**Hand-over after the visit: portable welding robot for heating utilities**

A purchasing body that tenders for district-heating utilities wants a portable collaborative welding robot arm: six axes, a MIG torch and a wire feeder beside it. Their pipe shops are short of welders for repeat fillet seams. With our trade customers, this makes 400 sets a year.

What the tender and the visit ask:

- Payload 10 kg, torch included, at 1.25 m or more from the base's centre line to the tool mounting's axis.
- Joint speeds of 120°/s at base and shoulder, 180°/s at the rest. Return to a seam's start within 0.1 mm.
- At most 65 kg with base and torch, without the feeder. It is moved by workshop crane.
- It stands on steel decks 15 mm thick or more, often oily or primed. No drilling, bolting or welding there, and it must stay put if the power fails. The base must fit, and be fixed and released, within a 600 mm square.
- It must also bolt to their fixed stands: four M8 on a 170 mm circle, two 8 mm dowels.
- Tool face to ISO 9409-1-50-4-M6.
- Their torch is air-cooled, 350 A, with a keyed 30 mm shank and a 29 mm hose. Welding current must not return through the arm.
- Our existing controller gives 48 V, 20 A steady or 50 A for two seconds, and a CAN bus. Mean draw 400 W.
- IP54, air up to 45 °C. ISO 10218, since people work beside it.

The lowest compliant bid wins. To bid, we need a build cost under €9,500 a set without controller and welding source.

We turn, mill, laser-cut, weld, assemble and test electronics ourselves. Foundries, forges, moulders, extruders, rubber and plastics firms, coaters and board makers supply the rest.

## Design

## What 10 kg at arm's length asks of six joints

The links are 700 and 586 mm, and the wrist adds 114: 1,400 mm from the shoulder to the tool axis. At the 1.25 m asked, level with the shoulder and with the wrist in line with the forearm, the elbow is then still bent by more than 55°. A straight arm could not move outward there.

The payload alone loads the shoulder with 98 N × 1.4 m = 137 N m. The links' own weight brings that to an estimated 269 to 283. Joint torque is motor torque × ratio × 0.8, for example 3 × 120 × 0.8 = 288 N m, rated 280.

| Joint | Holding, N m | Moving, N m | Rated / peak | Brake at joint |
|---|---|---|---|---|
| J1 | 0 | about 100 | 280 / 400, halved on the deck | 180 |
| J2 | 269–283 | 372 | 280 / 400 | 600 |
| J3 | 120 | 167 | 124 / 200 | 250 |
| J4 | 22 | 24 | 28 / 54 | 60 |
| J5, J6 | 16, 12 | – | 28 / 54 | 60 |

The holding loads of J1 to J4 and all moving loads are estimates, to be tested. J5 and J6 assume 10 kg in the tool face, 125 mm off its axis. J4's 22 N m is for a load centred on that axis: 125 mm off, 98 × 0.261 = 26 N m and the wrist's own weight take all of its 28 or more. So 10 kg must stay centred until the permitted offset is worked out from the weighed wrist.

## Main choices

| Question | Chosen | Rejected, and why |
|---|---|---|
| Grip on the deck | four switchable permanent magnets | Electromagnets let go when power fails. Screw clamps need a plate edge within reach. |
| Reducer | strain wave | 0.1 mm at 1.4 m is 0.25 arcmin. A planetary unit with 1 arcmin of play gives 0.4 mm. |
| Wrist | three equal joints in offset | Three axes that cross in one point usually need belts, and housings that differ. Here one wrist housing serves twice. |
| Joint sizes | gears 32, 25 and 17 | A size 32 elbow adds 2.55 kg of gear and motor at 0.7 m: 17.5 N m more on a shoulder with none to spare. |
| Torch hose | outside | The wrist's cable tube has an 8 mm bore, the hose is 29 mm. |

## Holding an oily deck

Each magnet breaks away at 5 kN and sits 139 mm from the base axis. With friction of 0.15 on oil, the four resist 4 × 5,000 × 0.15 × 0.139 = 417 N m of turning. J1's 400 N m peak would leave only 4%. A switch on its driver therefore halves the torque to 200 N m, and is sealed closed on this base. On a fixed stand it is open. J1's brake holds only 180 N m. With a third above its 1.5 N m, and the gear's friction, a sudden stop makes 1.5 × 4/3 × 120 / 0.8 = 300 N m. On oil that does not turn the base either; where primer leaves 60% of the pull, and so 250 N m, it does.

Tipping is easier. At 1,000 N m, the most I reckon with when the shoulder's brake stops a moving arm, the rear magnet alone, 319 mm from the front sole's edge, would bear 3.1 kN of its 5. Where primer leaves it 3 kN, the two at the sides, 180 mm from that edge, must help: together they hold 3,000 × (0.319 + 2 × 0.18² / 0.319) = 1,570 N m.

The 12 mm base plate is aluminium: about 2 kg, where steel would weigh 6.

## Keeping welding current out of the bearings

The foot stands on a 4 mm laminate disc. Its dowels and bolt bushes are laminate too. The bolts' washers, at deck potential, stand 1.5 mm from the earthed foot, a gap that metal dust could bridge. A silicone cap therefore covers each bolt's head and washer. Its 15.7 mm bore is stretched over the 16 mm washer, and its edge stands on the bush's flange. A laminate sleeve with a 2.5 mm wall isolates the torch's plastic shank; at the steel key pin, which passes through the sleeve, only that shank insulates. The arm and the foot have separate bonding leads, so none is fixed across J1; the arm's moves with the hose.

## One joint in three sizes

From output to cap run the output flange, crossed roller bearing, gear, motor, brake, encoders and driver. The output bearings are bought for 450, 200 and 64 N m of tilt. J1's sees the shoulder's 400, and more for a moment when the shoulder's brake stops a moving arm: with a brake a third above its 5 N m, and the gear's friction, 5 × 4/3 × 120 / 0.8 = 1,000 N m. That is more than twice 450, so the large bearing is bought for this moment too. On its 100 mm roller circle it makes 2 × 1,000 / 0.1 = 20,000 N, about half of what crossed rollers of this size bear at rest; size and weight can stay. What the brake really gives is to be tested. The teeth of the shoulder's own gear take the same blow, and in this size bear about 900 N m for a moment. That is too little, so a brake of 4 N m must replace it: it gives at most 800 N m and still holds 480. The elbow's brake makes 2.5 × 4/3 × 100 / 0.8 = 417 N m on teeth that bear about 370; one of 2 N m, which gives 333 and holds 200, must take its place.

The motor case is centred in the gear, not in the housing, because the wave generator is rigid on its shaft. The rear bearing locates the shaft both ways between shoulders and snap rings. The front one slides on a wave washer.

A second encoder reads the joint itself: 19 bits are 0.0007°, or 0.017 mm at 1.4 m. Each axis has a spring-applied brake. Opened with 5 or 8 W and held at a quarter of that, all six take 10 W instead of 39.

A PTFE ring on foam, under a silicone band, closes each running gap. An O-ring closes each cap. There is no fan: gap pads, the encoder plate and three aluminium posts carry the driver's heat to the motor case and the casting.

## Links: stiffness before strength

The upper arm is a 111 mm tube with 6 mm walls. At 400 N m it sees 400,000 / 49,300 = 8 MPa. Its bending under the payload still lowers the tool by about 0.4 mm, so stiffness sets the diameter.

There are seven casting designs. Die sets at, say, €40,000 each would put €233 on every arm over three years. Sand patterns at a tenth of that put on €23, and all seats are machined either way.

| Pieces | Material | Process |
|---|---|---|
| Foot, housings, upper arm, elbow, forearm | A356 | sand-cast, machined, powder-coated |
| Tool body, tool flange, torch adapter | 6061-T6 | turned, anodised |
| Torch bracket and clamp | 6061-T6 | milled, anodised |
| Base plate | 6061-T6 | laser-cut, drilled, powder-coated |
| Insulating disc; foot dowels, torch sleeve | phenolic laminate | routed; turned |
| Output flanges | C45; 7075-T6 at the wrist | turned, drilled |
| Motor cases, rear flanges, cable tubes | 6061-T6 | turned |
| Motor shafts | C45 | turned, tracks hardened, ground |
| Encoder plates | 5052-H32 | laser-cut, seat bored |
| Gap rings; seals; bands | PTFE; foam; silicone | turned; die-cut; cut from sleeve |
| Arm collar | silicone | compression moulded |
| Caps; cap discs | PC-ABS; PET | injection moulded; die-cut |
| Boards | FR4 | etched, reflowed |

Castings need even walls and metal at the seats. Motor cases and rear flanges have their fitted seats placed for one chucking. Gears, bearings, motors, brakes, encoders, magnets, torch and feeder are bought.

## Wires inside, hose outside

One 48 V pair and one CAN pair run from driver to driver through the hollow joints, where free lengths of 118 to 295 mm take up the twist. AWG14 carries 20 A as far as the elbow. Behind a 10 A fuse there, thinner wires go on. Plug pairs in foot and elbow let the arm be parted.

The hose slides through two 32 mm guides and draws on a loop behind the feeder.

## Building and opening it

Motors are built on the bench, then slid into their housings with gear, output flange, encoders and driver. The magnets go under the plate and the foot onto its insulation; its bolts then get their caps. Shoulder housing and upper arm are joined on the bench, and so are elbow and forearm; then the arm grows outward. A dowel in each output flange enters its notch before the radial screws, so links fit in one position only. Torch, caps, clamps and hose follow.

For service, the disc on a cap is peeled off, three screws come out and the driver is in reach. With its plugs pulled, and its grommet and the cap's three pillars removed, the board lifts over the bus plugs.

## Check against the brief

| Target | Verdict |
|---|---|
| 10 kg at 1.25 m | Not shown, even with the load centred on the tool axis: the payload's share falls by at least 98 × 0.15 = 15 N m, to 268 against 280. Elbow 120 against 124. These 4% and 3% rest on estimated weights. The holding torques have to be measured; if they exceed the ratings, links must be lightened or motors and gears enlarged. |
| Reach 1.25 m | Met: 1.40 m |
| 120 and 180°/s | Met: motors at 2,400, 3,000 and 3,600 rpm |
| Return within 0.1 mm | To be tested |
| 65 kg | Met by estimate: 57 kg, which leaves 8 kg for the shoulder stop and the magnet sensors; to be weighed with them. Lifting by the eyes on the magnets' levers is to be tested. |
| 600 mm square | Met: levers sweep a 502 mm circle |
| Deck grip, power off | Met by estimate on clean or oily steel: factor 417 / 300 = 1.4 when J1's brake stops a moving arm. This needs at least 3.6 of each magnet's 5 kN, which is not yet shown on 15 mm plate: the pull there has to be measured, and larger magnets fitted if it falls short. |
| Primed and oily deck | Not met until J1 has a weaker brake: 250 N m against 300 if 60% of the pull remains. Then to be tested: 250 / 200 = 1.25 |
| Stands, tool face, torch, 48 V and CAN | Met: foot with holes for four M8 and two 8 mm dowels on 170 mm; four M6 on 50 mm round a 31.5 mm recess; 30 mm clamp sleeve with key pin, 32 mm hose guides; 48 V motors, CAN plugs on every driver |
| Current kept out of the arm | To be tested |
| 20 and 50 A, 400 W, IP54, 45 °C | To be tested |
| ISO 10218 | Not met until magnet sensors, shoulder stop and the weaker brakes of J1, J2 and J3 are in, and the controller's speed and force limits are set; then to be tested |
| €9,500 | Not costed. Sand casting, shared joint modules and sensing collisions by motor current serve it. Suppliers' prices and our own hours, for 400 sets a year, must be added up before the bid. |

Weak spots, all still open:

- At full stretch the shoulder may need 283 N m against 280 rated. Either the links must lose weight, or the controller must keep 10 kg short of that position.
- Below about three quarters of the magnets' pull, J1's brake can turn the base when it stops a moving arm. J1 bears no weight, so a brake of 1 N m must replace it: that gives at most 1 × 4/3 × 120 / 0.8 = 200 N m, as much as the motor. Below about half of the pull, J1 can turn the base even then. Thick primer must be cleaned off. On this base, a flux sensor in each magnet, wired so that it does not bridge the insulating disc, must keep the drives off until the pull suffices; the threshold has to be found on primed and oily plate.
- Beyond about 135° from upright the upper arm would meet magnets and plate. Only software stops it. J2 needs a buffered mechanical stop short of that angle, worked out so that magnets and J1's bearing withstand the blow.
- Motor current senses a collision less finely than torque sensors would. Beside people, safety-rated limits in the controller therefore hold speed and force to what contact measurements to ISO/TS 15066 allow; moves between seams then take longer. The measurements are still to be made, and our controller has to be shown to keep such limits.

To the buyer: the model that follows still lacks the magnet sensors, the shoulder stop and the weaker brakes of J1, J2 and J3, and the controller its speed and force limits. Until all of these are in, the arm must not run beside anyone. They therefore hold up its release.

design.py (build123d, millimetres) builds the pieces and their assembly, and ends with product, the parts list, where each made piece names the folder of its shop programs. Its other words: bodies: what moves as one, the first standing still; joins: how the copies of a body hold; joints: a tree, each at 0 in the pose drawn; after: joints that move first; holds_by: the pair that keeps a setting, or hand, or load; stops: copies that meet at the end of a range; couples: gears, screws, belts and cables; cables: drawn only; order: each copy with the way it comes from, and how far; show: about six seconds of the product at work; stands: false if it is held, hung or bolted down; mounted: what a wall, door or bench holds; beside: lies by the product; yearly: how many are made in a year; spec: the ratings, loads, sizes and flows of such a product; drives: what moves each axis; tools: tool points with their payload; unit: two parts of one bought reducer or screw; harnesses: wires and cables with their ends, holds and runs, cut to length; tolerances: datums, sizes and fits that matter, by piece. Part 1 of 4:

FILE: design.py
"""Portable collaborative welding robot: a six-axis arm on a four-magnet base, with a MIG torch and its wire feeder."""

from dataclasses import dataclass
from functools import cache
from math import acos, cos, degrees, dist, radians, sin, tan
from typing import NamedTuple

from build123d import *


# Links
SHOULDER_HEIGHT = 180
UPPER_ARM = 700
FOREARM = 586
SHOULDER_PORT = 96  # from the base axis to the output face of J2
ELBOW_OFFSET = 69  # from the output face of J3 to the forearm's axis
WRIST_PORT = 60  # from a wrist housing's axis to the output face before it
FLANGE_Z = -52  # from the output face of J6 to the tool face
POSE = (131, 150, -68, 133, -100, 140)
MID_TRAVEL = (135, 180, -180, 180, -180, 140)
TRAVEL = (175, 175, 160, 175, 175, 175)

# Fits and threads
PITCH = {2: 0.4, 3: 0.5, 4: 0.7, 5: 0.8, 6: 1.0, 8: 1.25}
CLEAR = {2: 2.4, 3: 3.4, 4: 4.5, 5: 5.5, 6: 6.6, 8: 9}
CAP_HEAD = {2: (3.8, 1.5), 3: (5.5, 2.5), 4: (7, 3), 5: (8.5, 4), 6: (10, 5), 8: (13, 6)}  # ISO 4762: head and key
SUNK_HEAD = 2.24  # ISO 10642: head over thread
SUNK_BY = 0.25
SLIP = 0.04
SPIGOT_PLAY = 0.08
FLAT_PLAY = 0.1
BAND_STRETCH = 1.2
COLLAR_STRETCH = 2.5
BOND = 0.1
SHAFT_PRESS = 0.01
CAM_PRESS = 0.03  # the wave generator on its shaft: friction alone bears the motor's peak, so the flats take no blows
TUBE_PRESS = 0.04
CLOSE_FIT = 0.01
GEAR_PILOT_FIT = 0.02  # k6 in the circular spline's H6 bore
CASE_PRESS = 0.03  # the rear flange's pilot in the motor case: a rigid wave generator allows its bearings no float
RETAINER_GAP = 0.03  # for retaining compound
TRACK_RELIEF = 0.06  # the front bearing passes over the seal's track without touching it
BUSH_PRESS = 0.08
RUBBER_PRESS = 0.3
LINER_SQUEEZE = 0.4
PIN_D = 4  # ISO 8752
BRACKET_PIN = 12
LEVER_PIN = 18
DOWEL_L = 8  # ISO 2338
LEAD_IN = 0.5

# Sizes that all joints share; z runs from the housing's rim toward its cap
OUTPUT_Z = -7
GAP = 2
GAP_RING_T = 0.65
GAP_SEAL_T = 2  # foam, squeezed by a third behind the gap ring
RUNNING_GAP = 0.4
BAND_T = 1.5
DOWEL_Z = -4.2
DOWEL_PROUD = 3
DOWEL_ANGLE = 180
ZERO_MARK_ANGLE = 270
PILOT_H = 1.5
RECESS_H = 1
GEAR_PILOT_H = 2
CASE_PILOT_H = 3.5
LEAD_ROOM = 1.5  # between the winding and the rear flange
CIRCLIP_T = 1
CIRCLIP_GROOVE = 1.1
CIRCLIP_DEPTH = 0.5
SNAP_RING_PLAY = 0.05
SNAP_RING_PROUD = 1.5
SNAP_RING_ROOM = 2.5  # its groove and the land behind it
TUBE_COLLAR_T = 1.5
BRAKE_HUB_Z = 3
BRAKE_FLOAT = 0.5  # the disc slides on its flats this far each way at least, so that both of its faces bite
MOTOR_RING_H = 7.5
OUTPUT_RING_T = 1.6
RING_HUB = (3, 2.6)  # wall and height
RING_BOSS = (0.6, 0.3)  # on the hub, under the inner ring of the tube's bearing
RING_SETTING = 1.5  # the output encoder's ring slides this far each way on the tube, for its gap to be set
READ_GAP = 1
READER_T = 3
PLATE_T = 3
BEARING_FLANGE_T = 0.8
BOARD_T = 1.6
SHORT_PILLAR = 5
PILLAR_STUD = 4.5
PLATE_STUD = 8
PILLAR_FLATS = 5
PILLAR_ANGLE = 60
READER_ANGLE = 40
CASE_SCREW_ANGLE = 30
MOTOR_LEAD_ANGLE = 120
PHASES_ANGLE = 150
ENCODER_LEAD_ANGLE = {"large": 222, "small": 246}
BRAKE_LEAD_ANGLE = 258
CAP_SEAM = 0.8
CAP_LIP = 4
CORD = 2.5  # the cap's O-ring, squeezed radially by a fifth
GLAND_W = 2
GLAND_H = 3.2
CAP_FLOOR = 2.5
CAP_RIM = 1.2
DISC_T = 1


@dataclass(eq=False)
class Joint:
    """The sizes of one joint module. Screws are (thread, length, count). Gears, motors and torques are sized for the arm's load"""

    size: int  # of the strain wave gear
    ratio: int
    rated: int  # N m: the motor's torque x ratio x 0.8, within the gear's permitted mean
    peak: int  # as the driver limits it, for two seconds
    speed: int
    housing_d: float
    wall: float
    branch_z: float
    rim_w: float  # the cap's rim
    spigot_d: float
    spigot_h: float
    spigot_screws: tuple
    output_pcd: float
    output_screws: tuple
    gear_d: float
    gear_pcd: float
    gear_screws: tuple
    ring_d: float
    ring_h: float
    roller_d: float
    race_w: float
    cup_d: float
    spline_h: float
    case_d: float
    case_flange: float
    case_screws: int
    ledge: float
    stator_d: float
    stator_bore: float
    stack: float
    winding: float
    slots: int
    bearing: tuple  # bore, outside, width
    preload: tuple  # the wave washer: fitted and free height, newtons as fitted
    seal: tuple  # outside, width
    nose_seal: tuple  # bore, outside, width
    tail_bearing: tuple  # bore, outside, width
    shaft_bore: float
    nose_d: float
    flats: float
    tube_body: float
    tube_bore: float
    back_t: float
    brake_d: float
    brake_h: float
    brake_pcd: float
    brake_screws: tuple
    lead_r: float
    lead_hole: float
    pillar_pcd: float
    post_flats: float
    encoder_d: float
    bundle_d: float
    board_d: float
    board_hole: float  # with its slit grommet out it passes the bus plugs, so that the board lifts off
    cap_pillar: float
    kit: str  # the two larger joints share encoders, plate and the outline of the driver

    def __post_init__(self):
        self.r = self.housing_d / 2
        self.seat_d = self.housing_d - 2 * BAND_T
        self.band_bore = self.seat_d - BAND_STRETCH
        self.screw_z = -(GAP + self.spigot_h + 0.5) / 2
        self.hub_d = self.nose_seal[1]
        self.tube_d = self.tail_bearing[0]
        self.tube_seat = self.tube_d + 2
        self.plate_bore = self.tail_bearing[1] + RETAINER_GAP
        self.gear_pilot = self.cup_d + 15
        self.nose_seal_z = OUTPUT_Z + self.race_w
        self.gland_d = self.housing_d - 2 * self.wall + CORD
        self.o_ring_bore = self.gland_d - GLAND_W - CORD
        self.rotor_seat = self.bearing[0] + 2.5
        self.case_pcd = (self.case_d + self.stator_d) / 2
        self.spline_z = OUTPUT_Z + self.ring_h
        self.case_z = self.spline_z + self.spline_h
        self.ledge_z = self.case_z + self.case_flange
        self.washer_z = self.case_z + RECESS_H + self.seal[1]
        self.front_z = self.washer_z + self.preload[0]
        self.rotor_z = self.washer_z + self.bearing[2] + self.winding + 0.5
        self.boss_z = self.rotor_z + self.stack + 1
        self.rear_z = self.boss_z + SNAP_RING_ROOM
        self.rear_top = self.rear_z + self.bearing[2]
        self.bore_groove = self.rear_z - CIRCLIP_T - SNAP_RING_PLAY
        self.shaft_groove = self.rear_top + CIRCLIP_T + SNAP_RING_PLAY - CIRCLIP_GROOVE
        self.case_bore = self.stator_d + BOND
        self.case_end = self.rotor_z + self.stack + self.winding + LEAD_ROOM + CASE_PILOT_H
        self.brake_z = self.case_end + self.back_t
        self.brake_top = self.brake_z + self.brake_h
        self.ring_top = self.brake_top + 6
        self.plate_z = self.ring_top + READ_GAP + READER_T
        self.plate_pillar = round(self.plate_z - self.brake_z)
        self.tube_step = self.ring_top - OUTPUT_RING_T - RING_SETTING
        self.tube_top = self.plate_z + PLATE_T + RING_SETTING
        self.board_z = self.plate_z + PLATE_T + SHORT_PILLAR
        self.cap_z = self.board_z + BOARD_T + self.cap_pillar
        self.length = self.cap_z - CAP_SEAM


LARGE = Joint(size=32, ratio=120, rated=280, peak=400, speed=120, housing_d=150, wall=5.5, branch_z=80, rim_w=9,
              spigot_d=137, spigot_h=15, spigot_screws=(5, 12, 16), output_pcd=68, output_screws=(6, 16, 16),
              gear_d=138, gear_pcd=125, gear_screws=(5, 30, 12), ring_d=115, ring_h=32, roller_d=100, race_w=16, cup_d=81, spline_h=12,
              case_d=115, case_flange=7, case_screws=6, ledge=11, stator_d=102, stator_bore=64, stack=35, winding=5, slots=18,
              bearing=(35, 47, 7), preload=(1.5, 3, 180), seal=(42, 4), nose_seal=(25, 32, 4), tail_bearing=(20, 27, 4), shaft_bore=22, nose_d=28, flats=26, tube_body=21, tube_bore=17, back_t=5,
              brake_d=70, brake_h=18, brake_pcd=62, brake_screws=(3, 22, 3), lead_r=44.5, lead_hole=8,
              pillar_pcd=80, post_flats=8, encoder_d=48, bundle_d=7, board_d=94, board_hole=19, cap_pillar=23, kit="large")
MEDIUM = Joint(size=25, ratio=100, rated=124, peak=200, speed=180, housing_d=114, wall=4.5, branch_z=62, rim_w=7,
               spigot_d=103, spigot_h=14, spigot_screws=(4, 10, 10), output_pcd=50, output_screws=(6, 16, 8),
               gear_d=106, gear_pcd=96, gear_screws=(4, 25, 12), ring_d=86, ring_h=26, roller_d=70, race_w=13, cup_d=63, spline_h=9,
               case_d=87, case_flange=7, case_screws=3, ledge=9, stator_d=76, stator_bore=48, stack=22, winding=4.5, slots=18,
               bearing=(30, 42, 7), preload=(1.5, 3, 130), seal=(37, 4), nose_seal=(25, 32, 4), tail_bearing=(20, 27, 4), shaft_bore=22, nose_d=28, flats=26, tube_body=21, tube_bore=17, back_t=5,
               brake_d=60, brake_h=15, brake_pcd=53, brake_screws=(3, 20, 3), lead_r=33.5, lead_hole=6.5,
               pillar_pcd=80, post_flats=7, encoder_d=48, bundle_d=4.6, board_d=94, board_hole=19, cap_pillar=23, kit="large")
SMALL = Joint(size=17, ratio=120, rated=28, peak=54, speed=180, housing_d=84, wall=4, branch_z=54, rim_w=6.5,
              spigot_d=74, spigot_h=12, spigot_screws=(3, 8, 8), output_pcd=36, output_screws=(4, 12, 8),
              gear_d=77, gear_pcd=70, gear_screws=(3, 16, 8), ring_d=62, ring_h=22, roller_d=50, race_w=10, cup_d=43, spline_h=6,
              case_d=62, case_flange=4, case_screws=3, ledge=7, stator_d=50, stator_bore=31, stack=12, winding=3.5, slots=12,
              bearing=(17, 26, 5), preload=(1, 2.2, 70), seal=(23, 3), nose_seal=(14, 20, 3), tail_bearing=(10, 15, 4), shaft_bore=11.5, nose_d=16, flats=14.5, tube_body=10.8, tube_bore=8, back_t=5,
              brake_d=38, brake_h=12, brake_pcd=33, brake_screws=(2, 16, 3), lead_r=21.5, lead_hole=4,
              pillar_pcd=56, post_flats=6, encoder_d=40, bundle_d=3.8, board_d=67, board_hole=14, cap_pillar=18, kit="small")
JOINTS = (LARGE, LARGE, MEDIUM, SMALL, SMALL, SMALL)

# Magnetic base
MAGNET_H = 68
MAGNET_R = 139
MAGNET_SIZE = (82, 98)
MAGNET_DISC_D = 60
STOP_R = 16
LATCH_Y = 24
LATCH_D = 6
LATCH_LIFT = 4.5
MAGNET_SCREWS = (48, 84)
LEVER_Z = 112
LEVER_LENGTH = 112
LEVER_PIN_Z = 88
BASE_T = 12
BASE_SPAN = 390
LOBE_W = 120
LOBE_R = 36
BAY_R = 48
SLOT = (76, 22)
INSULATOR_D = 200
INSULATOR_T = 4
BASE_BORE = 110

# Foot: four M8 on a 170 mm circle and two 8 mm dowels
FOOT_D = 190
FOOT_PCD = 170
FOOT_RIM = 14
FOOT_CONE = 78
FOOT_TURN = 135
SCALLOP_D = 32
SCALLOP_PCD = 183
BUSH_D = 10
BUSH_FLANGE = 2
BUSH_FLANGE_D = 18  # it stands out all round the washer, which has the deck's potential and must keep off the earthed foot
FOOT_WASHER = (16, 3)  # it spreads a bolt's load on the bush; friction then holds the foot about J1
BOLT_CAP = (13, 1.5)  # height and roof; it keeps metal dust from bridging washer and foot
SOCKET_X = 86
SOCKET_Z = 65  # its plug leaves a finger's room above the magnets' levers
FOOT_H = SHOULDER_HEIGHT - LARGE.branch_z

# Upper arm, elbow and forearm
ARM_FACE = 106
ARM_BRANCH_D = 144
ARM_NECK_D = 138  # under the collar
ARM_NECK_H = 15
ARM_PILOT_D = 120
ARM_PILOT_H = 24
ARM_SCREWS = 16
ARM_D = 111
ARM_WALL = 6
COLLAR_H = 26
ELBOW_BEND = 76
ELBOW_SEAM = 102
FOREARM_D = (98, 80)
FOREARM_SPIGOT = (90, 24)
FOREARM_SCREWS = (130, 165, 200, 235)  # they clock and secure the bonded spigot from the side of the upper arm
BLEND = 5
FOREARM_BLEND = 12

# Tool end: ISO 9409-1-50-4-M6
TOOL_D = 80
TOOL_BORE = 64
TOOL_LEDGE = (48, -18)  # bore and face
TOOL_END_Z = -41
TOOL_PCD = 71.2
TOOL_BOARD_D = 62
TOOL_BOARD_PCD = 54
SPACER_T = 1
PLUG_ROOM = (42, -41.5)  # diameter and floor of the pocket in the back of the flange
LIGHT_Z = -23
LIGHT_D = 4
LIGHTS = 8
TOOL_SOCKET_Z = -33
TOOL_SOCKET_X = 38.5
BUTTON_ANGLES = (120, 240)  # one frees the arm for leading by hand, one records a point
ISO_PCD, ISO_RECESS, ISO_PILOT, ISO_DOWEL = 50, 31.5, 63, 6

# Torch and bracket; z from the tool face
ADAPTER_T = 20
BRACKET_W = 24
BRACKET_DEPTH = 36
BRACKET_KNEE = 82
BRACKET_EDGE = 1.5
FLUTE = (100, 12, 2)
TORCH_X = 125
CLAMP_Z = (-180, -146)
CLAMP_W = 46
CLAMP_EAR = 35
SLEEVE_D = 35
TORCH_D = 30
TORCH_TOP = -76
NUT_END = -214
NECK_KNEE = -343
NECK_BEND = 17
NECK_D = 16
NOZZLE = (45, 120)  # its ends, from the knee

# Torch cable and its clamps
TORCH_CABLE_D = 29
GUIDE_D = 32  # the hose slides through its guides
STRAP_PLAY = 2  # and the lead under its straps
FOREARM_CLAMP_X = 222
ARM_CLAMP_X = 346
ARM_STRAP_X = 280
STRAP_W = 48
STRAP_T = 1.5
BUCKLE = (120, 26, 3)  # its place and its length in degrees round the arm, and its bars
BASE_STRAP_Z = 7
BASE_STRAP_ANGLE = 92  # where the lead enters it, from the housing's branch
BASE_STRAP_GAP = 115  # between its ends, under the branch
STRAP_PADS = (59, 174, 239, 299)
STRAP_PAD = (3, 18, 3, 21)  # thickness, degrees, and its edges above the housing's rim
EARTH_LEAD_D = 9
HOUSING_EARTH_ANGLE = 135
KNUCKLE = (20, 14)
BAND_BARREL = (5, 22)

# Frames of the links
BASE = Pos(0, 0, MAGNET_H)
FOOT = BASE * Pos(0, 0, BASE_T + INSULATOR_T) * Rot(0, 0, FOOT_TURN)


def branch(j, x):
    """The frame on a housing's side branch, x from the joint's axis, z outward."""
    return Pos(x, 0, j.branch_z) * Rot(0, 90, 0)


H1 = FOOT * Pos(0, 0, FOOT_H) * Rot(0, 0, POSE[0] - FOOT_TURN)
H2 = H1 * branch(LARGE, SHOULDER_PORT) * Rot(0, 0, POSE[1])
H3 = H2 * Pos(UPPER_ARM, 0, LARGE.branch_z - MEDIUM.branch_z) * Rot(0, 0, 180)
ELBOW = H3 * Rot(0, 0, POSE[2])
H4 = ELBOW * Pos(FOREARM, 0, SMALL.branch_z - ELBOW_OFFSET) * Rot(0, 180, 0)
H5 = H4 * Rot(0, 0, POSE[3]) * branch(SMALL, WRIST_PORT).inverse()
H6 = H5 * Rot(0, 0, POSE[4]) * branch(SMALL, WRIST_PORT).inverse()
TOOL = H6 * Rot(0, 0, POSE[5])
TORCH = TOOL * Pos(0, 0, FLANGE_Z)
HOUSINGS = (H1, H2, H3, H4, H5, H6)
OUTPUTS = (FOOT * Pos(0, 0, FOOT_H), H1 * branch(LARGE, SHOULDER_PORT), ELBOW, H5 * branch(SMALL, WRIST_PORT), H6 * branch(SMALL, WRIST_PORT), TOOL)
ELBOW_MOUTH = Pos(ELBOW_SEAM, 0, -ELBOW_OFFSET) * Rot(0, 90, 0)
FEEDER = Pos(-497, -440, 0) * Rot(0, 0, 7)
WORK = Pos(360, 320, 0)
OVER = Rot(180, 0, 0)
ON_FLOOR = (Align.CENTER, Align.CENTER, Align.MIN)


# Sketches and hole patterns

def chamfered(points):
    """(diameter, z) corners; a third number is the chamfer of that corner."""
    out = []
    for before, p, after in zip([points[-1], *points], points, [*points[1:], points[0]]):
        for q in (before, after) if len(p) > 2 else ():
            f = p[2] / dist((p[0] / 2, p[1]), (q[0] / 2, q[1]))
            out.append((p[0] + (q[0] - p[0]) * f, p[1] + (q[1] - p[1]) * f))
        if len(p) == 2:
            out.append(p)
    return out


def section(points, at=Location()):
    """The half section of a round piece, from (diameter, z) corners."""
    return at * Face(Wire.make_polygon([(d / 2, 0, z) for d, z in chamfered(points)]))


def ring(outside, bore, z0, z1, at=Location()):
    return section([(bore, z0), (outside, z0), (outside, z1), (bore, z1)], at)


def axis_of(frame):
    return Axis(frame.position, Plane(frame).z_dir)


def circle_of(pcd, count, z, start=0.0, down=False):
    """Places on a bolt circle; their z points out of the face."""
    return [Rot(0, 0, start + 360 * k / count) * Pos(pcd / 2, 0, z) * (OVER if down else Location()) for k in range(count)]


def round_about(d, count, z, at=Location()):
    """Places round a barrel; their z points outward."""
    return [at * Rot(0, 0, 360 * (k + 0.5) / count) * Pos(d / 2, 0, z) * Rot(0, 90, 0) for k in range(count)]


class Holes(NamedTuple):
    """Like holes. kind: drill, ream or tap; sink: countersink's diameter; counter: counterbore's diameter and depth."""

    at: list
    d: float
    depth: float
    kind: str = "drill"
    blind: bool = False
    sink: float = 0
    counter: tuple = ()
    fine: float = 0

    @property
    def pitch(self):
        return self.fine or PITCH[self.d]

    @property
    def drill_d(self):
        return self.d - self.pitch if self.kind == "tap" else self.d - 0.1 * (self.kind == "ream")

    @property
    def drill_depth(self):
        return self.depth + self.blind * (2.5 * self.pitch if self.kind == "tap" else 0.5 * (self.kind == "ream"))


def drill(patterns):
    """Cuts the holes in the piece that is being built."""
    for h in patterns:
        mouth = [(h.d, 0.3)]
        if h.sink:
            mouth = [(h.sink + 0.6, 0.3), (h.d, (h.d - h.sink) / 2)]
        if h.counter:
            mouth = [(h.counter[0], 0.3), (h.counter[0], -h.counter[1]), (h.d, -h.counter[1])]
        floor = [(0, -h.depth)]
        if h.blind:
            floor = [(h.drill_d, -h.depth), (h.drill_d, -h.drill_depth)] * (h.kind != "drill") + [(0, -h.drill_depth - 0.3 * h.drill_d)]
        with Locations(*h.at):
            add(Solid.revolve(section([(0, 0.3), *mouth, (h.d, -h.depth), *floor]), 360, Axis.Z), mode=Mode.SUBTRACT)


def sunk_holes(at, m, depth):
    return Holes(at, CLEAR[m], depth, sink=round(SUNK_HEAD * m + 2 * SUNK_BY, 2))


def port_holes(j, at=Location()):
    """The radial screws that hold a joint's output flange in the next link."""
    m, _, count = j.spigot_screws
    return sunk_holes(round_about(j.seat_d, count, j.screw_z, at), m, (j.seat_d - j.spigot_d) / 2 + 1)


def dowel_place(d, at=Location()):
    """Where the dowel that clocks a spigot crosses diameter d; z points outward, x into the mouth."""
    return at * Rot(0, 0, DOWEL_ANGLE) * Pos(d / 2, 0, DOWEL_Z) * Rot(0, 90, 0)


def dowel_hole(d, at=Location()):
    return Holes([dowel_place(d, at)], PIN_D, DOWEL_L - DOWEL_PROUD, "ream", blind=True)


def notch_place(d, at=Location()):
    return dowel_place(d, at) * Pos(0.3, 0, 0)


def cut_notch(outside, bore, at=Location()):
    """The dowel enters it before any screw hole is hidden, so two links go together in one position only"""
    slot = Face(Wire.make_circle((PIN_D + SLIP) / 2)) + Pos(-PIN_D / 2, 0) * Face.make_rect(PIN_D, PIN_D + SLIP)
    place = notch_place(outside + 1, at)
    extrude(place * slot.face(), (outside - bore) / 2 + 1, dir=-Plane(place).z_dir, mode=Mode.SUBTRACT)


def cut_port(j, at=Location()):
    """Machines a link's mouth for a joint's output flange: the band's seat, the face, the bore and the notch."""
    wide, seat_end = j.housing_d + 6, -j.spigot_h - 0.5
    revolve(section([(0, 1), (wide, 1), (wide, seat_end), (j.seat_d, seat_end), (j.seat_d, -GAP), (j.spigot_d, -GAP, LEAD_IN), (j.spigot_d, -j.spigot_h), (0, -j.spigot_h)], at),
            axis_of(at), mode=Mode.SUBTRACT)
    cut_notch(j.seat_d, j.spigot_d, at)


# Castings

class Tee(NamedTuple):
    """A joint housing with its side branch: (diameter, x) rows of the branch's skin and of its room."""

    joint: Joint
    skin: tuple
    room: tuple
    blend: float = BLEND


def port_bore(j):
    return j.spigot_d - 4.5


ARM_MOUTH = ARM_FACE + ARM_NECK_H
ARM_PORT = branch(LARGE, ARM_MOUTH + GAP)
ARM_END = UPPER_ARM - ARM_MOUTH + ARM_PILOT_H
FOREARM_END = FOREARM - ELBOW_SEAM
BASE_TEE = Tee(LARGE, ((LARGE.seat_d, 0), (LARGE.housing_d, SHOULDER_PORT - GAP)), ((port_bore(LARGE), 0), (port_bore(LARGE), SHOULDER_PORT)), 4)
SHOULDER_TEE = Tee(LARGE, ((ARM_BRANCH_D, 0), (ARM_BRANCH_D, ARM_FACE)),
                   ((ARM_BRANCH_D - 12, 0), (ARM_BRANCH_D - 12, ARM_FACE - 22), (ARM_PILOT_D - 5, ARM_FACE - 13), (ARM_PILOT_D - 5, ARM_MOUTH + 1)), 7)
ARM_TEE = Tee(MEDIUM, ((ARM_D, 0), (ARM_D, ARM_END - ARM_PILOT_H - 6), (ARM_PILOT_D - SPIGOT_PLAY, ARM_END - ARM_PILOT_H)),
              ((ARM_D - 2 * ARM_WALL, 0), (ARM_D - 2 * ARM_WALL, ARM_END + 1)))
FOREARM_TEE = Tee(SMALL, ((FOREARM_D[1], 0), (FOREARM_D[0], FOREARM_END)),
                  ((FOREARM_D[1] - 2 * SMALL.wall, 0), (FOREARM_D[0] - 2 * SMALL.wall - 1, FOREARM_END - 22), (FOREARM_SPIGOT[0] - 14, FOREARM_END - 4), (FOREARM_SPIGOT[0] - 14, FOREARM_END + FOREARM_SPIGOT[1] + 1)), FOREARM_BLEND)
WRIST_TEE = Tee(SMALL, ((SMALL.seat_d, 0), (SMALL.housing_d, WRIST_PORT - GAP)), ((port_bore(SMALL), 0), (port_bore(SMALL), WRIST_PORT)))


@cache
def tee_skin(tee):
    j, side = tee.joint, branch(tee.joint, 0)
    with BuildPart() as skin:
        Cylinder(j.r, j.length, rotation=(0, 0, 180), align=ON_FLOOR)
        revolve(section([(0, 0), *tee.skin, (0, tee.skin[-1][1])], side), axis_of(side))
        fillet([e for e in skin.edges() if e.geom_type not in (GeomType.LINE, GeomType.CIRCLE)], tee.blend)
    return skin.part


@cache
def tee_room(tee):
    """What the core leaves hollow behind the gear's ledge"""
    j, side = tee.joint, branch(tee.joint, 0)
    floor, bore = j.ledge_z + j.ledge, j.housing_d - 2 * j.wall
    with BuildPart() as room:
        revolve(section([(0, 0), *tee.room, (0, tee.room[-1][1])], side), axis_of(side))
        Box(min(j.housing_d - 1, j.gear_d + 8), j.housing_d, floor, align=ON_FLOOR, mode=Mode.SUBTRACT)
        revolve(section([(0, floor), (bore, floor, 1.4), (bore, j.length + 1), (0, j.length + 1)], Rot(0, 0, 180)), Axis.Z)
    return room.part


def gear_holes(j):
    m, _, count = j.gear_screws
    return Holes(circle_of(j.gear_pcd, count, j.ledge_z, 180 / count, down=True), m, j.ledge + 2 * PITCH[m], "tap")


def zero_mark(j):
    """To master a joint, its band is slid back and a fork gauge lines this hole up with the output flange's dowel"""
    return Holes([Rot(0, 0, ZERO_MARK_ANGLE) * Pos(j.r, 0, 4) * Rot(0, 90, 0)], 2, 1.5, blind=True)


def cut_seats(j):
    """Machines a housing's two ends: the gland for the cap's O-ring, and the gear's seat and ledge."""
    revolve(section([(0, j.length + 1), (j.gland_d + 2 + 2 * LEAD_IN, j.length + 1), (j.gland_d, j.length - LEAD_IN), (j.gland_d, j.length - GLAND_H), (0, j.length - GLAND_H)]),
            Axis.Z, mode=Mode.SUBTRACT)
    revolve(section([(0, -1), (j.gear_d + 2 + 2 * LEAD_IN, -1), (j.gear_d, LEAD_IN), (j.gear_d, j.ledge_z), (j.case_d + 1, j.ledge_z),
                     (j.case_d + 1, j.ledge_z + j.ledge + 1), (0, j.ledge_z + j.ledge + 1)]), Axis.Z, mode=Mode.SUBTRACT)


HOUSING_SPOT = (12, 0.5)
HOUSING_STUD = Rot(0, 0, HOUSING_EARTH_ANGLE) * Pos(LARGE.r - HOUSING_SPOT[1], 0, BASE_STRAP_Z + 1) * Rot(0, 90, 0)


def housing_earth_hole():
    """For the arm's bonding lead, under the strap; its screw goes in with thread sealant"""
    return Holes([HOUSING_STUD * Pos(0, 0, HOUSING_SPOT[1])], 5, 8, "tap", counter=HOUSING_SPOT)


def make_base_housing():
    with BuildPart() as housing:
        add(tee_skin(BASE_TEE))
        add(tee_room(BASE_TEE), mode=Mode.SUBTRACT)
        cut_seats(LARGE)
        cut_port(LARGE, branch(LARGE, SHOULDER_PORT))
        drill([gear_holes(LARGE), zero_mark(LARGE), port_holes(LARGE, branch(LARGE, SHOULDER_PORT)), housing_earth_hole()])
    return housing.part


def arm_holes():
    """The radial screws that hold the upper arm's spigot, under the collar"""
    return sunk_holes(round_about(ARM_NECK_D, ARM_SCREWS, -ARM_NECK_H / 2, branch(LARGE, ARM_MOUTH)), 5, (ARM_NECK_D - ARM_PILOT_D) / 2 + 1)


def make_shoulder_housing():
    mouth = branch(LARGE, ARM_MOUTH)
    with BuildPart() as housing:
        add(tee_skin(SHOULDER_TEE))
        revolve(section([(0, -ARM_NECK_H), (ARM_NECK_D, -ARM_NECK_H), (ARM_NECK_D, 0, LEAD_IN), (0, 0)], mouth), axis_of(mouth))
        add(tee_room(SHOULDER_TEE), mode=Mode.SUBTRACT)
        cut_seats(LARGE)
        revolve(section([(0, 0), (ARM_PILOT_D + 2 * LEAD_IN, 0), (ARM_PILOT_D, -LEAD_IN), (ARM_PILOT_D, -ARM_PILOT_H), (0, -ARM_PILOT_H)], mouth), axis_of(mouth), mode=Mode.SUBTRACT)
        cut_notch(ARM_NECK_D, ARM_PILOT_D, ARM_PORT)
        drill([gear_holes(LARGE), zero_mark(LARGE), arm_holes()])
    return housing.part


def arm_spigot_holes():
    shoulder = H3.inverse() * H2
    return [Holes([shoulder * at * Pos(0, 0, (ARM_PILOT_D - ARM_NECK_D) / 2) for at in arm_holes().at], 5, 12.5, "tap"),
            dowel_hole(ARM_PILOT_D, shoulder * ARM_PORT)]


def make_upper_arm():
    end, d = branch(MEDIUM, ARM_END), ARM_PILOT_D - SPIGOT_PLAY
    with BuildPart() as arm:
        add(tee_skin(ARM_TEE))
        revolve(section([(0, -ARM_PILOT_H), (d, -ARM_PILOT_H), (d, 0, LEAD_IN), (0, 0)], end), axis_of(end))
        add(tee_room(ARM_TEE), mode=Mode.SUBTRACT)
        cut_seats(MEDIUM)
        drill([gear_holes(MEDIUM), zero_mark(MEDIUM), *arm_spigot_holes()])
    return arm.part


def elbow_sections(wall):
    """Circles that fan from the mouth on J3 to the forearm's axis, between an inner and an outer quarter ellipse."""
    top, r = -MEDIUM.spigot_h - 0.5, FOREARM_D[0] / 2
    faces = []
    for turn in map(radians, range(0, 91, 15)):
        inner, outer = (Vector(ELBOW_BEND - (ELBOW_BEND + s * MEDIUM.r) * cos(turn), 0, top - (ELBOW_OFFSET + top + s * r) * sin(turn)) for s in (-1, 1))
        across = outer - inner
        faces.append(Face(Wire.make_circle(across.length / 2 - wall, Plane((inner + outer) / 2, x_dir=across, z_dir=across.cross(Vector(0, 1, 0))))))
    return faces


def elbow_holes():
    return sunk_holes([ELBOW_MOUTH * Rot(0, 0, a) * Pos(FOREARM_D[0] / 2, 0, -FOREARM_SPIGOT[1] / 2) * Rot(0, 90, 0) for a in FOREARM_SCREWS], 4, 5)


ELBOW_WALL = 7


def make_elbow():
    bore, deep = FOREARM_SPIGOT[0], FOREARM_SPIGOT[1] + 1
    with BuildPart() as elbow:
        loft(elbow_sections(0))
        loft(elbow_sections(ELBOW_WALL), mode=Mode.SUBTRACT)
        revolve(section([(MEDIUM.housing_d - 2 * ELBOW_WALL, -MEDIUM.spigot_h - 0.5), (MEDIUM.seat_d, -MEDIUM.spigot_h - 0.5), (MEDIUM.seat_d, -GAP), (MEDIUM.spigot_d, -GAP, LEAD_IN),
                         (MEDIUM.spigot_d, -MEDIUM.spigot_h), (MEDIUM.housing_d - 2 * ELBOW_WALL, -MEDIUM.spigot_h)]), Axis.Z)
        revolve(section([(FOREARM_D[0] - 2 * ELBOW_WALL, ELBOW_BEND - ELBOW_SEAM), (FOREARM_D[0], ELBOW_BEND - ELBOW_SEAM), (FOREARM_D[0], 0, LEAD_IN), (bore, 0, LEAD_IN), (bore, -deep),
                         (FOREARM_D[0] - 2 * ELBOW_WALL, -deep)], ELBOW_MOUTH * Rot(0, 0, 180)), axis_of(ELBOW_MOUTH))
        cut_notch(MEDIUM.seat_d, MEDIUM.spigot_d)
        drill([port_holes(MEDIUM), elbow_holes()])
    return elbow.part


def forearm_threads():
    return Holes([H4.inverse() * ELBOW * at * Pos(0, 0, (FOREARM_SPIGOT[0] - FOREARM_D[0]) / 2) for at in elbow_holes().at], 4, 9, "tap")


def make_forearm():
    face, (d, h) = branch(SMALL, FOREARM_END), FOREARM_SPIGOT
    with BuildPart() as arm:
        add(tee_skin(FOREARM_TEE))
        revolve(section([(0, 0), (d - BOND, 0), (d - BOND, h, LEAD_IN), (0, h)], face), axis_of(face))
        add(tee_room(FOREARM_TEE), mode=Mode.SUBTRACT)
        cut_seats(SMALL)
        drill([gear_holes(SMALL), zero_mark(SMALL), forearm_threads()])
    return arm.part


def make_wrist_housing():
    with BuildPart() as housing:
        add(tee_skin(WRIST_TEE))
        add(tee_room(WRIST_TEE), mode=Mode.SUBTRACT)
        cut_seats(SMALL)
        cut_port(SMALL, branch(SMALL, WRIST_PORT))
        drill([gear_holes(SMALL), zero_mark(SMALL), port_holes(SMALL, branch(SMALL, WRIST_PORT))])
    return housing.part


FOOT_BORE = port_bore(LARGE)
SOCKET = Pos(SOCKET_X, 0, SOCKET_Z) * Rot(0, 90, 0)
SPOT_FACE = 0.7
EARTH_ANGLE = 100
EARTH_STUD = Rot(0, 0, EARTH_ANGLE) * Pos(FOOT_D / 2 - SPOT_FACE, 0, FOOT_RIM / 2) * Rot(0, 90, 0)
CLIP_ANGLE, FOOT_SLOPE = 26, 17
EARTH_CLIP = Rot(0, 0, CLIP_ANGLE) * Pos(FOOT_D / 2 - 0.3, 0, FOOT_RIM) * Rot(0, 90 - FOOT_SLOPE, 0) * Pos(-36, 0, -SPOT_FACE) * Rot(0, 0, -90)
EARTH_BOSS = Pos(0, -66, 56) * OVER  # inside, for the earth of the controller's cable
SOCKET_SPOT = 2


def socket_pad():
    """The boss for the controller's socket"""
    with BuildPart() as pad:
        with BuildSketch(Plane.YZ.offset(FOOT_BORE / 2)):
            Polygon((-16, FOOT_RIM), (16, FOOT_RIM), (14.5, SOCKET_Z + 14), (-14.5, SOCKET_Z + 14), align=None)
            fillet(vertices().group_by(Axis.Y)[-1], 13)
        extrude(amount=FOOT_D / 2 - FOOT_BORE / 2)
        split(bisect_by=Plane((SOCKET_X + SOCKET_SPOT / 2, 0, SOCKET_Z), z_dir=(-1, 0, -0.025)))
    return pad.part


@cache
def foot_skin():
    with BuildPart() as skin:
        revolve(section([(0, 0), (FOOT_D, 0), (FOOT_D - 0.6, FOOT_RIM), (LARGE.housing_d + 0.4, FOOT_CONE), (LARGE.housing_d - 0.5, FOOT_H - GAP), (0, FOOT_H - GAP)], Rot(0, 0, -20)), Axis.Z)
        add(socket_pad())
    return skin.part


@cache
def foot_room():
    """The hollow underside, lobed round the bolts"""
    with BuildPart() as room:
        revolve(section([(0, -4), (FOOT_D - 36, -4), (FOOT_D - 36, 12), (FOOT_D - 20, 20, 4), (FOOT_BORE + 4, FOOT_CONE - 2), (FOOT_BORE, FOOT_CONE + 2), (FOOT_BORE, FOOT_H + 4), (0, FOOT_H + 4)]), Axis.Z)
        with Locations(*circle_of(SCALLOP_PCD, 4, -4, 45)):
            Cylinder(SCALLOP_D / 2 + 6, FOOT_CONE + 4, align=ON_FLOOR, mode=Mode.SUBTRACT)
        with BuildSketch(Plane(EARTH_BOSS * Pos(0, 6, 0))):
            SlotCenterToCenter(12, 13, rotation=90)
        extrude(amount=-18, mode=Mode.SUBTRACT)
    return room.part


def foot_holes():
    return [Holes(circle_of(FOOT_PCD, 4, 0, 45, down=True), BUSH_D + 0.5, FOOT_RIM + 5),
            Holes(circle_of(FOOT_PCD, 2, 0, 0, down=True), 8, 8, "ream", blind=True),
            Holes([SOCKET * Pos(0, 0, SOCKET_SPOT)], 20, 24, "tap", counter=(36, SOCKET_SPOT), fine=1.5),
            Holes([EARTH_STUD * Pos(0, 0, SPOT_FACE)], 5, 11, "tap", blind=True, counter=(20, SPOT_FACE)),
            Holes([EARTH_CLIP * Pos(0, 0, SPOT_FACE)], 3, 10, "tap", counter=(14, SPOT_FACE)),
            Holes([EARTH_BOSS], 5, 10, "tap", blind=True),
            port_holes(LARGE, Pos(0, 0, FOOT_H))]


def make_foot():
    """Its sole is bedded in flange sealant on the insulating disc"""
    with BuildPart() as foot:
        add(foot_skin())
        add(foot_room(), mode=Mode.SUBTRACT)
        with BuildSketch(Plane.XY.offset(FOOT_RIM)):
            with PolarLocations(SCALLOP_PCD / 2, 4, 45):
                Circle(SCALLOP_D / 2)
        extrude(amount=FOOT_H, mode=Mode.SUBTRACT)
        cut_port(LARGE, Pos(0, 0, FOOT_H))
        drill(foot_holes())
    return foot.part


def collar_profile():
    lip = ARM_D - COLLAR_STRETCH
    return [(ARM_NECK_D, 0), (ARM_BRANCH_D + 1, 0), (ARM_BRANCH_D - 2, ARM_NECK_H + 1.5), (ARM_D + 5, COLLAR_H), (lip, COLLAR_H), (lip, COLLAR_H - 3),
            (ARM_D + 5, COLLAR_H - 3), (ARM_NECK_D - 0.6, ARM_NECK_H)]


def make_arm_collar():
    with BuildPart() as collar:
        revolve(section(collar_profile()), Axis.Z)
    return collar.part


# The made pieces of a joint

def output_flange_profile(j):
    d, cup, floor = j.spigot_d - SPIGOT_PLAY, j.ring_d + 2, -j.spigot_h
    return [(j.tube_seat, floor, LEAD_IN), (d, floor, LEAD_IN), (d, -RUNNING_GAP, 0.3), (cup, -RUNNING_GAP), (cup, OUTPUT_Z + PILOT_H), (j.roller_d, OUTPUT_Z + PILOT_H, 0.3), (j.roller_d, OUTPUT_Z),
            (j.tube_seat, OUTPUT_Z, 0.3)]


def tie_mount_place(j):
    return Pos((j.output_pcd + j.spigot_d) / 4, 0, -j.spigot_h) * OVER


def output_flange_holes(j):
    return [Holes(circle_of(j.output_pcd, j.output_screws[2], OUTPUT_Z), CLEAR[j.output_screws[0]], OUTPUT_Z + j.spigot_h + 1),
            Holes(round_about(j.spigot_d, j.spigot_screws[2], j.screw_z), j.spigot_screws[0], (j.spigot_d - j.ring_d) / 2, "tap", blind=True),
            dowel_hole(j.spigot_d),
            *[Holes([tie_mount_place(j)], 3, 5, "tap", blind=True)] * (j is not SMALL)]


def output_flange(j):
    with BuildPart() as flange:
        revolve(section(output_flange_profile(j)), Axis.Z)
        drill(output_flange_holes(j))
    return flange.part


def cable_tube_profile(j):
    """Pressed into the output flange up to its collar. Its tail is a sliding seat for the output encoder's ring, and runs in a ball bearing."""
    floor, seat, tail = -j.spigot_h, j.tube_seat + TUBE_PRESS, j.tube_d - CLOSE_FIT
    step, top = j.tube_step, j.tube_top
    return [(j.tube_bore, floor - TUBE_COLLAR_T), (j.tube_seat + 3, floor - TUBE_COLLAR_T), (j.tube_seat + 3, floor), (seat, floor), (seat, OUTPUT_Z, 0.3), (j.tube_body, OUTPUT_Z),
            (j.tube_body, step), (tail, step), (tail, top, 0.3), (j.tube_bore, top, 0.3)]


def cable_tube(j):
    with BuildPart() as tube:
        revolve(section(cable_tube_profile(j)), Axis.Z)
    return tube.part


def motor_case_profile(j):
    """Its pilot centres it in the circular spline; in the housing it floats. The front bearing slides in its seat, on the wave washer."""
    rim, pilot, nose_z = j.gear_d - 0.4, j.gear_pilot + GEAR_PILOT_FIT, j.case_z - GEAR_PILOT_H
    floor, seat, stator = j.rotor_z - j.winding - 0.8, j.bearing[1], j.case_bore
    return [(j.seal[0], j.case_z + RECESS_H, LEAD_IN), (j.gear_pilot - 8, j.case_z + RECESS_H), (j.gear_pilot - 8, nose_z), (pilot, nose_z, 0.3), (pilot, j.case_z), (rim, j.case_z), (rim, j.ledge_z, LEAD_IN),
            (j.case_d, j.ledge_z), (j.case_d, j.case_end, LEAD_IN), (stator, j.case_end, LEAD_IN), (stator, j.rotor_z), (j.stator_d - 2, j.rotor_z), (j.stator_d - 2, floor),
            (seat, floor, 0.3), (seat, j.washer_z), (j.seal[0], j.washer_z)]


def motor_case_holes(j):
    m, _, count = j.gear_screws
    return [Holes(circle_of(j.case_pcd, j.case_screws, j.case_end, CASE_SCREW_ANGLE), 3, 7.5, "tap", blind=True),
            Holes(circle_of(j.gear_pcd, count, j.case_z, 180 / count, down=True), CLEAR[m], j.case_flange + 0.5)]


def motor_case(j):
    with BuildPart() as case:
        revolve(section(motor_case_profile(j)), Axis.Z)
        drill(motor_case_holes(j))
    return case.part


def motor_shaft_profile(j):
    """Its nose reaches through the gear into a second seal, so the bore opens outside the grease."""
    d, nose, thin, seat, tail = j.bearing[0] + SHAFT_PRESS, j.nose_d + CAM_PRESS, j.nose_seal[0] - SLIP, j.rotor_seat - BOND, j.nose_d - SLIP
    front, nose_z, tail_z, ring_z, end = j.nose_seal_z - j.nose_seal[2] - 1, j.spline_z - CIRCLIP_T - 2, j.rear_top + SNAP_RING_ROOM, j.ring_top - MOTOR_RING_H, j.brake_top + 3
    return [(j.shaft_bore, front), (thin, front, LEAD_IN), (thin, nose_z), (nose, nose_z, 0.3), (nose, j.case_z), (d - TRACK_RELIEF, j.case_z, 0.25), (d - TRACK_RELIEF, j.front_z - 0.5), (d, j.front_z),
            (d, j.front_z + j.bearing[2]), (seat, j.front_z + j.bearing[2]), (seat, j.rotor_z - 1.5), (j.rotor_seat + 3, j.rotor_z - 1.5), (j.rotor_seat + 3, j.rotor_z), (seat, j.rotor_z),
            (seat, j.rear_z, 0.3), (d, j.rear_z), (d, tail_z, 0.3), (tail, tail_z), (tail, ring_z, 0.3), (thin, ring_z), (thin, end, 0.3), (j.shaft_bore, end, 0.3)]


def motor_shaft(j):
    with BuildPart() as shaft:
        revolve(section(motor_shaft_profile(j)), Axis.Z)
        for d, z in ((j.nose_d, j.spline_z - CIRCLIP_GROOVE), (j.bearing[0], j.shaft_groove)):
            revolve(ring(d + 1, d - 2 * CIRCLIP_DEPTH, z, z + CIRCLIP_GROOVE), Axis.Z, mode=Mode.SUBTRACT)
        for z, way in ((j.case_z, -1), (j.brake_z + BRAKE_HUB_Z - BRAKE_FLOAT, 1)):  # flats secure the wave generator and drive the brake disc
            with BuildSketch(Plane.XY.offset(z)):
                with GridLocations(j.flats + 4, 1, 2, 1):
                    Rectangle(4, j.nose_d)
            extrude(amount=way * 20, mode=Mode.SUBTRACT)
    return shaft.part


def rear_flange_profile(j):
    """Its bearing locates the shaft against the wave generator's thrust, both ways: each ring lies between a shoulder and a snap ring."""
    seat, pilot, inner_face = j.bearing[1], j.case_bore + CASE_PRESS, j.case_end - CASE_PILOT_H
    return [(j.seal[0], j.rear_top), (seat, j.rear_top), (seat, j.boss_z, 0.3), (seat + 5, j.boss_z), (seat + 5, inner_face), (pilot, inner_face, 0.3), (pilot, j.case_end),
            (j.case_d, j.case_end), (j.case_d, j.brake_z), (j.seal[0], j.brake_z)]


def rear_flange_holes(j):
    through = j.back_t + CASE_PILOT_H + 0.5
    return [Holes(circle_of(j.case_pcd, j.case_screws, j.brake_z, CASE_SCREW_ANGLE), CLEAR[3], through),
            Holes(circle_of(2 * j.lead_r, 1, j.brake_z, MOTOR_LEAD_ANGLE), j.lead_hole, through),
            Holes(circle_of(j.pillar_pcd, 3, j.brake_z, PILLAR_ANGLE), 3, through, "tap"),
            Holes(circle_of(j.brake_pcd, 3, j.brake_z, 90), j.brake_screws[0], through, "tap")]


def rear_flange(j):
    with BuildPart() as flange:
        revolve(section(rear_flange_profile(j)), Axis.Z)
        revolve(ring(j.bearing[1] + 2 * CIRCLIP_DEPTH, 0, j.bore_groove, j.bore_groove + CIRCLIP_GROOVE), Axis.Z, mode=Mode.SUBTRACT)
        drill(rear_flange_holes(j))
    return flange.part


BOARD_FLAT = 3  # three flats let the wires by


def encoder_plate_sketch(j, bore):
    with BuildSketch() as outline:
        Circle(j.board_d / 2)
        Circle(bore / 2, mode=Mode.SUBTRACT)
        with PolarLocations(j.board_d / 2, 3):
            Rectangle(2 * BOARD_FLAT, j.board_d, mode=Mode.SUBTRACT)
        with PolarLocations(j.pillar_pcd / 2, 3, PILLAR_ANGLE):
            Circle(CLEAR[3] / 2 + 0.1, mode=Mode.SUBTRACT)
        with PolarLocations(j.encoder_d / 2 - 4, 2, READER_ANGLE):
            Circle(CLEAR[2] / 2, mode=Mode.SUBTRACT)
        with Locations((j.board_d / 2 - BOARD_FLAT - 4.5, 0)):  # for the barb of the clip that holds the bus
            SlotOverall(7, 3, rotation=90, mode=Mode.SUBTRACT)
    return outline.sketch


def encoder_plate(j):
    """The tube's bearing centres it, and with it the reader, before the pillars are tightened.
    It also takes the bridge's heat from the gap pads, and passes it through three aluminium posts to the motor case and the casting."""
    with BuildPart() as plate:
        extrude(encoder_plate_sketch(j, j.plate_bore), PLATE_T)
    return plate.part


def driver_board(j):
    with BuildPart() as board:
        with BuildSketch():
            Circle(j.board_d / 2)
            Circle(j.board_hole / 2, mode=Mode.SUBTRACT)
            with PolarLocations(j.board_d / 2, 3):
                Rectangle(2 * BOARD_FLAT, j.board_d, mode=Mode.SUBTRACT)
            with PolarLocations(j.pillar_pcd / 2, 3, PILLAR_ANGLE):
                Circle(1.6, mode=Mode.SUBTRACT)
        extrude(amount=BOARD_T)
    return board.part


def gap_ring(j):
    with BuildPart() as gap:
        revolve(ring(j.seat_d, j.spigot_d + 0.2, -GAP_RING_T, 0), Axis.Z)
    return gap.part


def gap_seal(j):
    """Closed-cell foam: it presses the gap ring against the housing's rim, and takes up the tolerances of the stack."""
    with BuildPart() as seal:
        revolve(ring(j.band_bore, j.spigot_d, 0, GAP_SEAL_T), Axis.Z)
    return seal.part


# The covers of a joint

def joint_band(j):
    """Its bore is as cut, its outside as stretched on"""
    with BuildPart() as band:
        revolve(ring(j.housing_d, j.band_bore, -j.spigot_h - 0.5, -0.5), Axis.Z)
    return band.part


def cap_seal(j):
    with BuildPart() as seal:
        Torus((j.o_ring_bore + CORD) / 2, CORD / 2)
    return seal.part


def cap_profile(j):
    top, inside, lip = CAP_FLOOR + CAP_RIM, j.housing_d - 2 * j.rim_w, j.gland_d - 2 * GLAND_W
    return [(0, -CAP_LIP), (3, -CAP_LIP), (3.4, 0, 0.6), (lip - 2.8, 0, 0.4), (lip - 2.6, -CAP_LIP), (lip - 0.04, -CAP_LIP, LEAD_IN), (lip + 0.08, 0, 0.4), (j.housing_d, 0),
            (j.housing_d - 0.1, top, 1), (inside + 0.2, top), (inside, CAP_FLOOR, 0.25), (0, CAP_FLOOR)]


def cap(j):
    with BuildPart() as lid:
        revolve(section(cap_profile(j)), Axis.Z)
        drill([Holes(circle_of(j.pillar_pcd, 3, CAP_FLOOR, PILLAR_ANGLE), CLEAR[3], CAP_FLOOR + 1, sink=3 * SUNK_HEAD)])
    return lid.part


def cap_disc(j):
    """Self-adhesive; it seals and hides the cap's screws."""
    with BuildPart() as disc:
        Cylinder(j.r - j.rim_w - 0.25, DISC_T, align=ON_FLOOR)
    return disc.part


# The bought pieces of a joint
# Their teeth, balls, rollers, springs and inner screws are left out, and the wave washer is flat at its fitted height

def bearing_outer_ring(j):
    mid, v = OUTPUT_Z + j.race_w / 2, j.race_w / 4
    with BuildPart() as outer:
        revolve(section([(j.roller_d, OUTPUT_Z + 2), (j.ring_d, OUTPUT_Z + 2, LEAD_IN), (j.ring_d, j.spline_z), (j.roller_d, j.spline_z),
                         (j.roller_d, mid + v), (j.roller_d - 2 * v, mid), (j.roller_d, mid - v)]), Axis.Z)
    return outer.part


def inner_ring_holes(j):
    return [Holes(circle_of(j.output_pcd, j.output_screws[2], OUTPUT_Z, down=True), j.output_screws[0], j.race_w - 1, "tap")]


def bearing_inner_ring(j):
    mid, v, d = OUTPUT_Z + j.race_w / 2, j.race_w / 4, j.roller_d - SLIP
    with BuildPart() as inner:
        revolve(section([(j.hub_d, OUTPUT_Z), (d, OUTPUT_Z, 0.3), (d, mid - v), (d - 2 * v, mid), (d, mid + v), (d, OUTPUT_Z + j.race_w), (j.hub_d, OUTPUT_Z + j.race_w)]), Axis.Z)
        drill(inner_ring_holes(j))
    return inner.part

def circular_spline(j):
    m, _, count = j.gear_screws
    floor = j.case_z - GEAR_PILOT_H - 0.5
    with BuildPart() as spline:
        revolve(section([(j.cup_d + 0.4, j.spline_z), (j.gear_d - SLIP, j.spline_z), (j.gear_d - SLIP, j.case_z, LEAD_IN),
                         (j.gear_pilot, j.case_z, 0.3), (j.gear_pilot, floor), (j.gear_pilot - 10, floor), (j.gear_pilot - 10, j.case_z), (j.cup_d + 0.4, j.case_z)]), Axis.Z)
        drill([Holes(circle_of(j.gear_pcd, count, j.case_z, 180 / count), CLEAR[m], j.spline_h + 1)])
    return spline.part


def flexspline(j):
    z, boss = OUTPUT_Z + j.race_w, 0.7 * j.cup_d
    with BuildPart() as cup:
        revolve(section([(j.hub_d - 3, z), (boss, z), (boss, z + 1), (j.cup_d - 0.8, z + 1, 0.6), (j.cup_d - 0.8, j.spline_z), (j.cup_d, j.spline_z), (j.cup_d, j.case_z),
                         (j.cup_d - 2, j.case_z), (j.cup_d - 2, z + 1.8), (boss, z + 1.8), (boss, z + 4), (j.hub_d - 3, z + 4)]), Axis.Z)
    return cup.part


def cut_flatted_bore(j, z0, z1):
    bore = Face(Wire.make_circle(j.nose_d / 2)) & Face.make_rect(j.flats + FLAT_PLAY, 2 * j.nose_d)
    extrude(Pos(0, 0, z0) * bore.face(), z1 - z0, dir=(0, 0, 1), mode=Mode.SUBTRACT)


def wave_generator(j):
    with BuildPart() as cam:
        revolve(ring(j.cup_d - 2.2, 0, j.spline_z, j.case_z), Axis.Z)
        for z in (j.spline_z, j.case_z - 1):  # between the races of its flexible bearing
            revolve(ring(0.9 * j.cup_d, 0.76 * j.cup_d, z, z + 1), Axis.Z, mode=Mode.SUBTRACT)
        cut_flatted_bore(j, j.spline_z, j.case_z)
    return cam.part


def circlip(j):
    with BuildPart() as clip:
        revolve(ring(j.nose_d + 4, j.nose_d - 2 * CIRCLIP_DEPTH, -CIRCLIP_T, 0, Rot(0, 0, 15)), Axis.Z, 330)
    return clip.part


def snap_ring(outside, bore):
    with BuildPart() as clip:
        revolve(ring(outside, bore, 0, CIRCLIP_T), Axis.Z, 340)
    return clip.part


def shaft_snap_ring(j):
    return snap_ring(j.bearing[0] + 2 * SNAP_RING_PROUD, j.bearing[0] - 2 * CIRCLIP_DEPTH)


def bore_snap_ring(j):
    return snap_ring(j.bearing[1] + 2 * CIRCLIP_DEPTH, j.bearing[1] - 2 * SNAP_RING_PROUD)


def stator(j):
    with BuildPart() as core:
        with BuildSketch(Plane.XY.offset(j.rotor_z)):
            Circle(j.stator_d / 2)
            Circle(j.stator_bore / 2, mode=Mode.SUBTRACT)
            with PolarLocations((j.stator_d + j.stator_bore) / 4 - 0.5, j.slots):
                Rectangle((j.stator_d - j.stator_bore) / 2 - 5, 0.06 * j.stator_d, mode=Mode.SUBTRACT)
        extrude(amount=j.stack)
        chamfer(core.edges().filter_by(GeomType.CIRCLE).sort_by(SortBy.RADIUS)[-2:], LEAD_IN)
    return core.part


def winding(j):
    with BuildPart() as copper:
        with BuildSketch(Plane.XY.offset(j.rotor_z)):
            with PolarLocations((j.stator_d + j.stator_bore) / 4 - 0.5, j.slots):
                Rectangle((j.stator_d - j.stator_bore) / 2 - 5, 0.06 * j.stator_d)
        extrude(amount=j.stack)
        for z, way in ((j.rotor_z, -1), (j.rotor_z + j.stack, 1)):
            revolve(section([(j.stator_bore + 3, z), (j.stator_d - 4, z), (j.stator_d - 4, z + way * j.winding, 1), (j.stator_bore + 3, z + way * j.winding, 1)]), Axis.Z)
    return copper.part


def rotor(j):
    with BuildPart() as magnets:
        with BuildSketch(Plane.XY.offset(j.rotor_z)):
            Circle(j.stator_bore / 2 - 0.5)
            Circle(j.rotor_seat / 2, mode=Mode.SUBTRACT)
            with PolarLocations(j.stator_bore / 2, j.slots - 2):  # gaps between the poles
                Rectangle(4, 1.2, mode=Mode.SUBTRACT)
        extrude(amount=j.stack)
        chamfer(magnets.edges().filter_by(GeomType.CIRCLE).sort_by(SortBy.RADIUS)[:2], LEAD_IN)
    return magnets.part


def raceway(size, play):
    bore, outside, width = size
    d = bore + 0.4 * (outside - bore) + play
    return [(d, 0), (d, 0.3 * width), (d - 1, 0.4 * width), (d - 1, 0.6 * width), (d, 0.7 * width), (d, width)]


def ball_bearing_inner(size):
    bore, _, width = size
    with BuildPart() as inner:
        revolve(section([(bore, 0, 0.3), *raceway(size, 0), (bore, width, 0.3)]), Axis.Z)
    return inner.part


def ball_bearing_outer(size, flanged=False):
    _, outside, width = size
    with BuildPart() as outer:
        revolve(section([(outside, 0, 0.3), *raceway(size, SLIP), (outside, width, 0.3)]), Axis.Z)
        if flanged:
            revolve(ring(outside + 1.5, outside - 1, 0, BEARING_FLANGE_T), Axis.Z)
    return outer.part


def lip_seal(bore, seat, width):
    """Its lip points to z = 0."""
    d, outside = bore - RUBBER_PRESS, seat + RUBBER_PRESS
    with BuildPart() as seal:
        revolve(section([(d, 0), (d + 2, 0), (d + 2.6, width - 1), (outside - 2, width - 1), (outside - 2, 0), (outside, 0), (outside, width), (d + 1, width), (d, 1)]), Axis.Z)
    return seal.part


def shaft_seal(j):
    return lip_seal(j.bearing[0], *j.seal)


def wave_washer(j):
    with BuildPart() as washer:
        revolve(ring(j.bearing[1] - 0.4, j.seal[0], 0, j.preload[0]), Axis.Z)
    return washer.part


GAP_PADS = {"large": (8, 26, ((-7.5, 24), (7.5, 24))), "small": (5, 17, ((-5.5, 17), (4.5, 17)))}  # width, length, and a place under each row of transistors


def gap_pad(j):
    """At its fitted height."""
    with BuildPart() as pad:
        Box(*GAP_PADS[j.kit][:2], SHORT_PILLAR, align=ON_FLOOR)
    return pad.part


CLIP_WALL = 0.8


def clip_eye(j):
    return Pos(j.board_d / 2 - BOARD_FLAT + CLIP_WALL + j.bundle_d / 2, 0, PLATE_T / 2)


def edge_clip(j):
    """It snaps onto the encoder plate's flat; the bus is pushed into its eye from the side."""
    flat, half, eye = j.board_d / 2 - BOARD_FLAT, PLATE_T / 2 + CLIP_WALL, clip_eye(j) * Rot(0, 0, 120)
    with BuildPart() as clip:
        with BuildSketch(Plane.XZ):
            with Locations((flat, 0)):
                Polygon((-5, -CLIP_WALL), (CLIP_WALL - 0.1, -CLIP_WALL), (CLIP_WALL - 0.1, PLATE_T + CLIP_WALL), (-5, PLATE_T + CLIP_WALL), (-5, PLATE_T), (-3.1, PLATE_T - 0.4),
                        (-3.1, PLATE_T), (0, PLATE_T), (0, 0), (-5, 0), align=None)
        extrude(amount=2, both=True)
        revolve(ring(j.bundle_d + 2 * CLIP_WALL, j.bundle_d, -half, half, eye), axis_of(eye), 300)
    return clip.part


TIE_MOUNT_T = 2
TIE_BRIDGE = (8, 5)  # from the screw, and high


def make_tie_mount():
    y, high = TIE_BRIDGE
    with BuildPart() as mount:
        with BuildSketch():
            with Locations((0, y / 2)):
                RectangleRounded(9, y + 8, 2)
            Circle(CLEAR[3] / 2, mode=Mode.SUBTRACT)
        extrude(amount=TIE_MOUNT_T)
        with Locations((0, y, TIE_MOUNT_T)):
            Box(5, 7, high - TIE_MOUNT_T, align=ON_FLOOR)
            Box(5, 4, 1.5, align=ON_FLOOR, mode=Mode.SUBTRACT)
    return mount.part
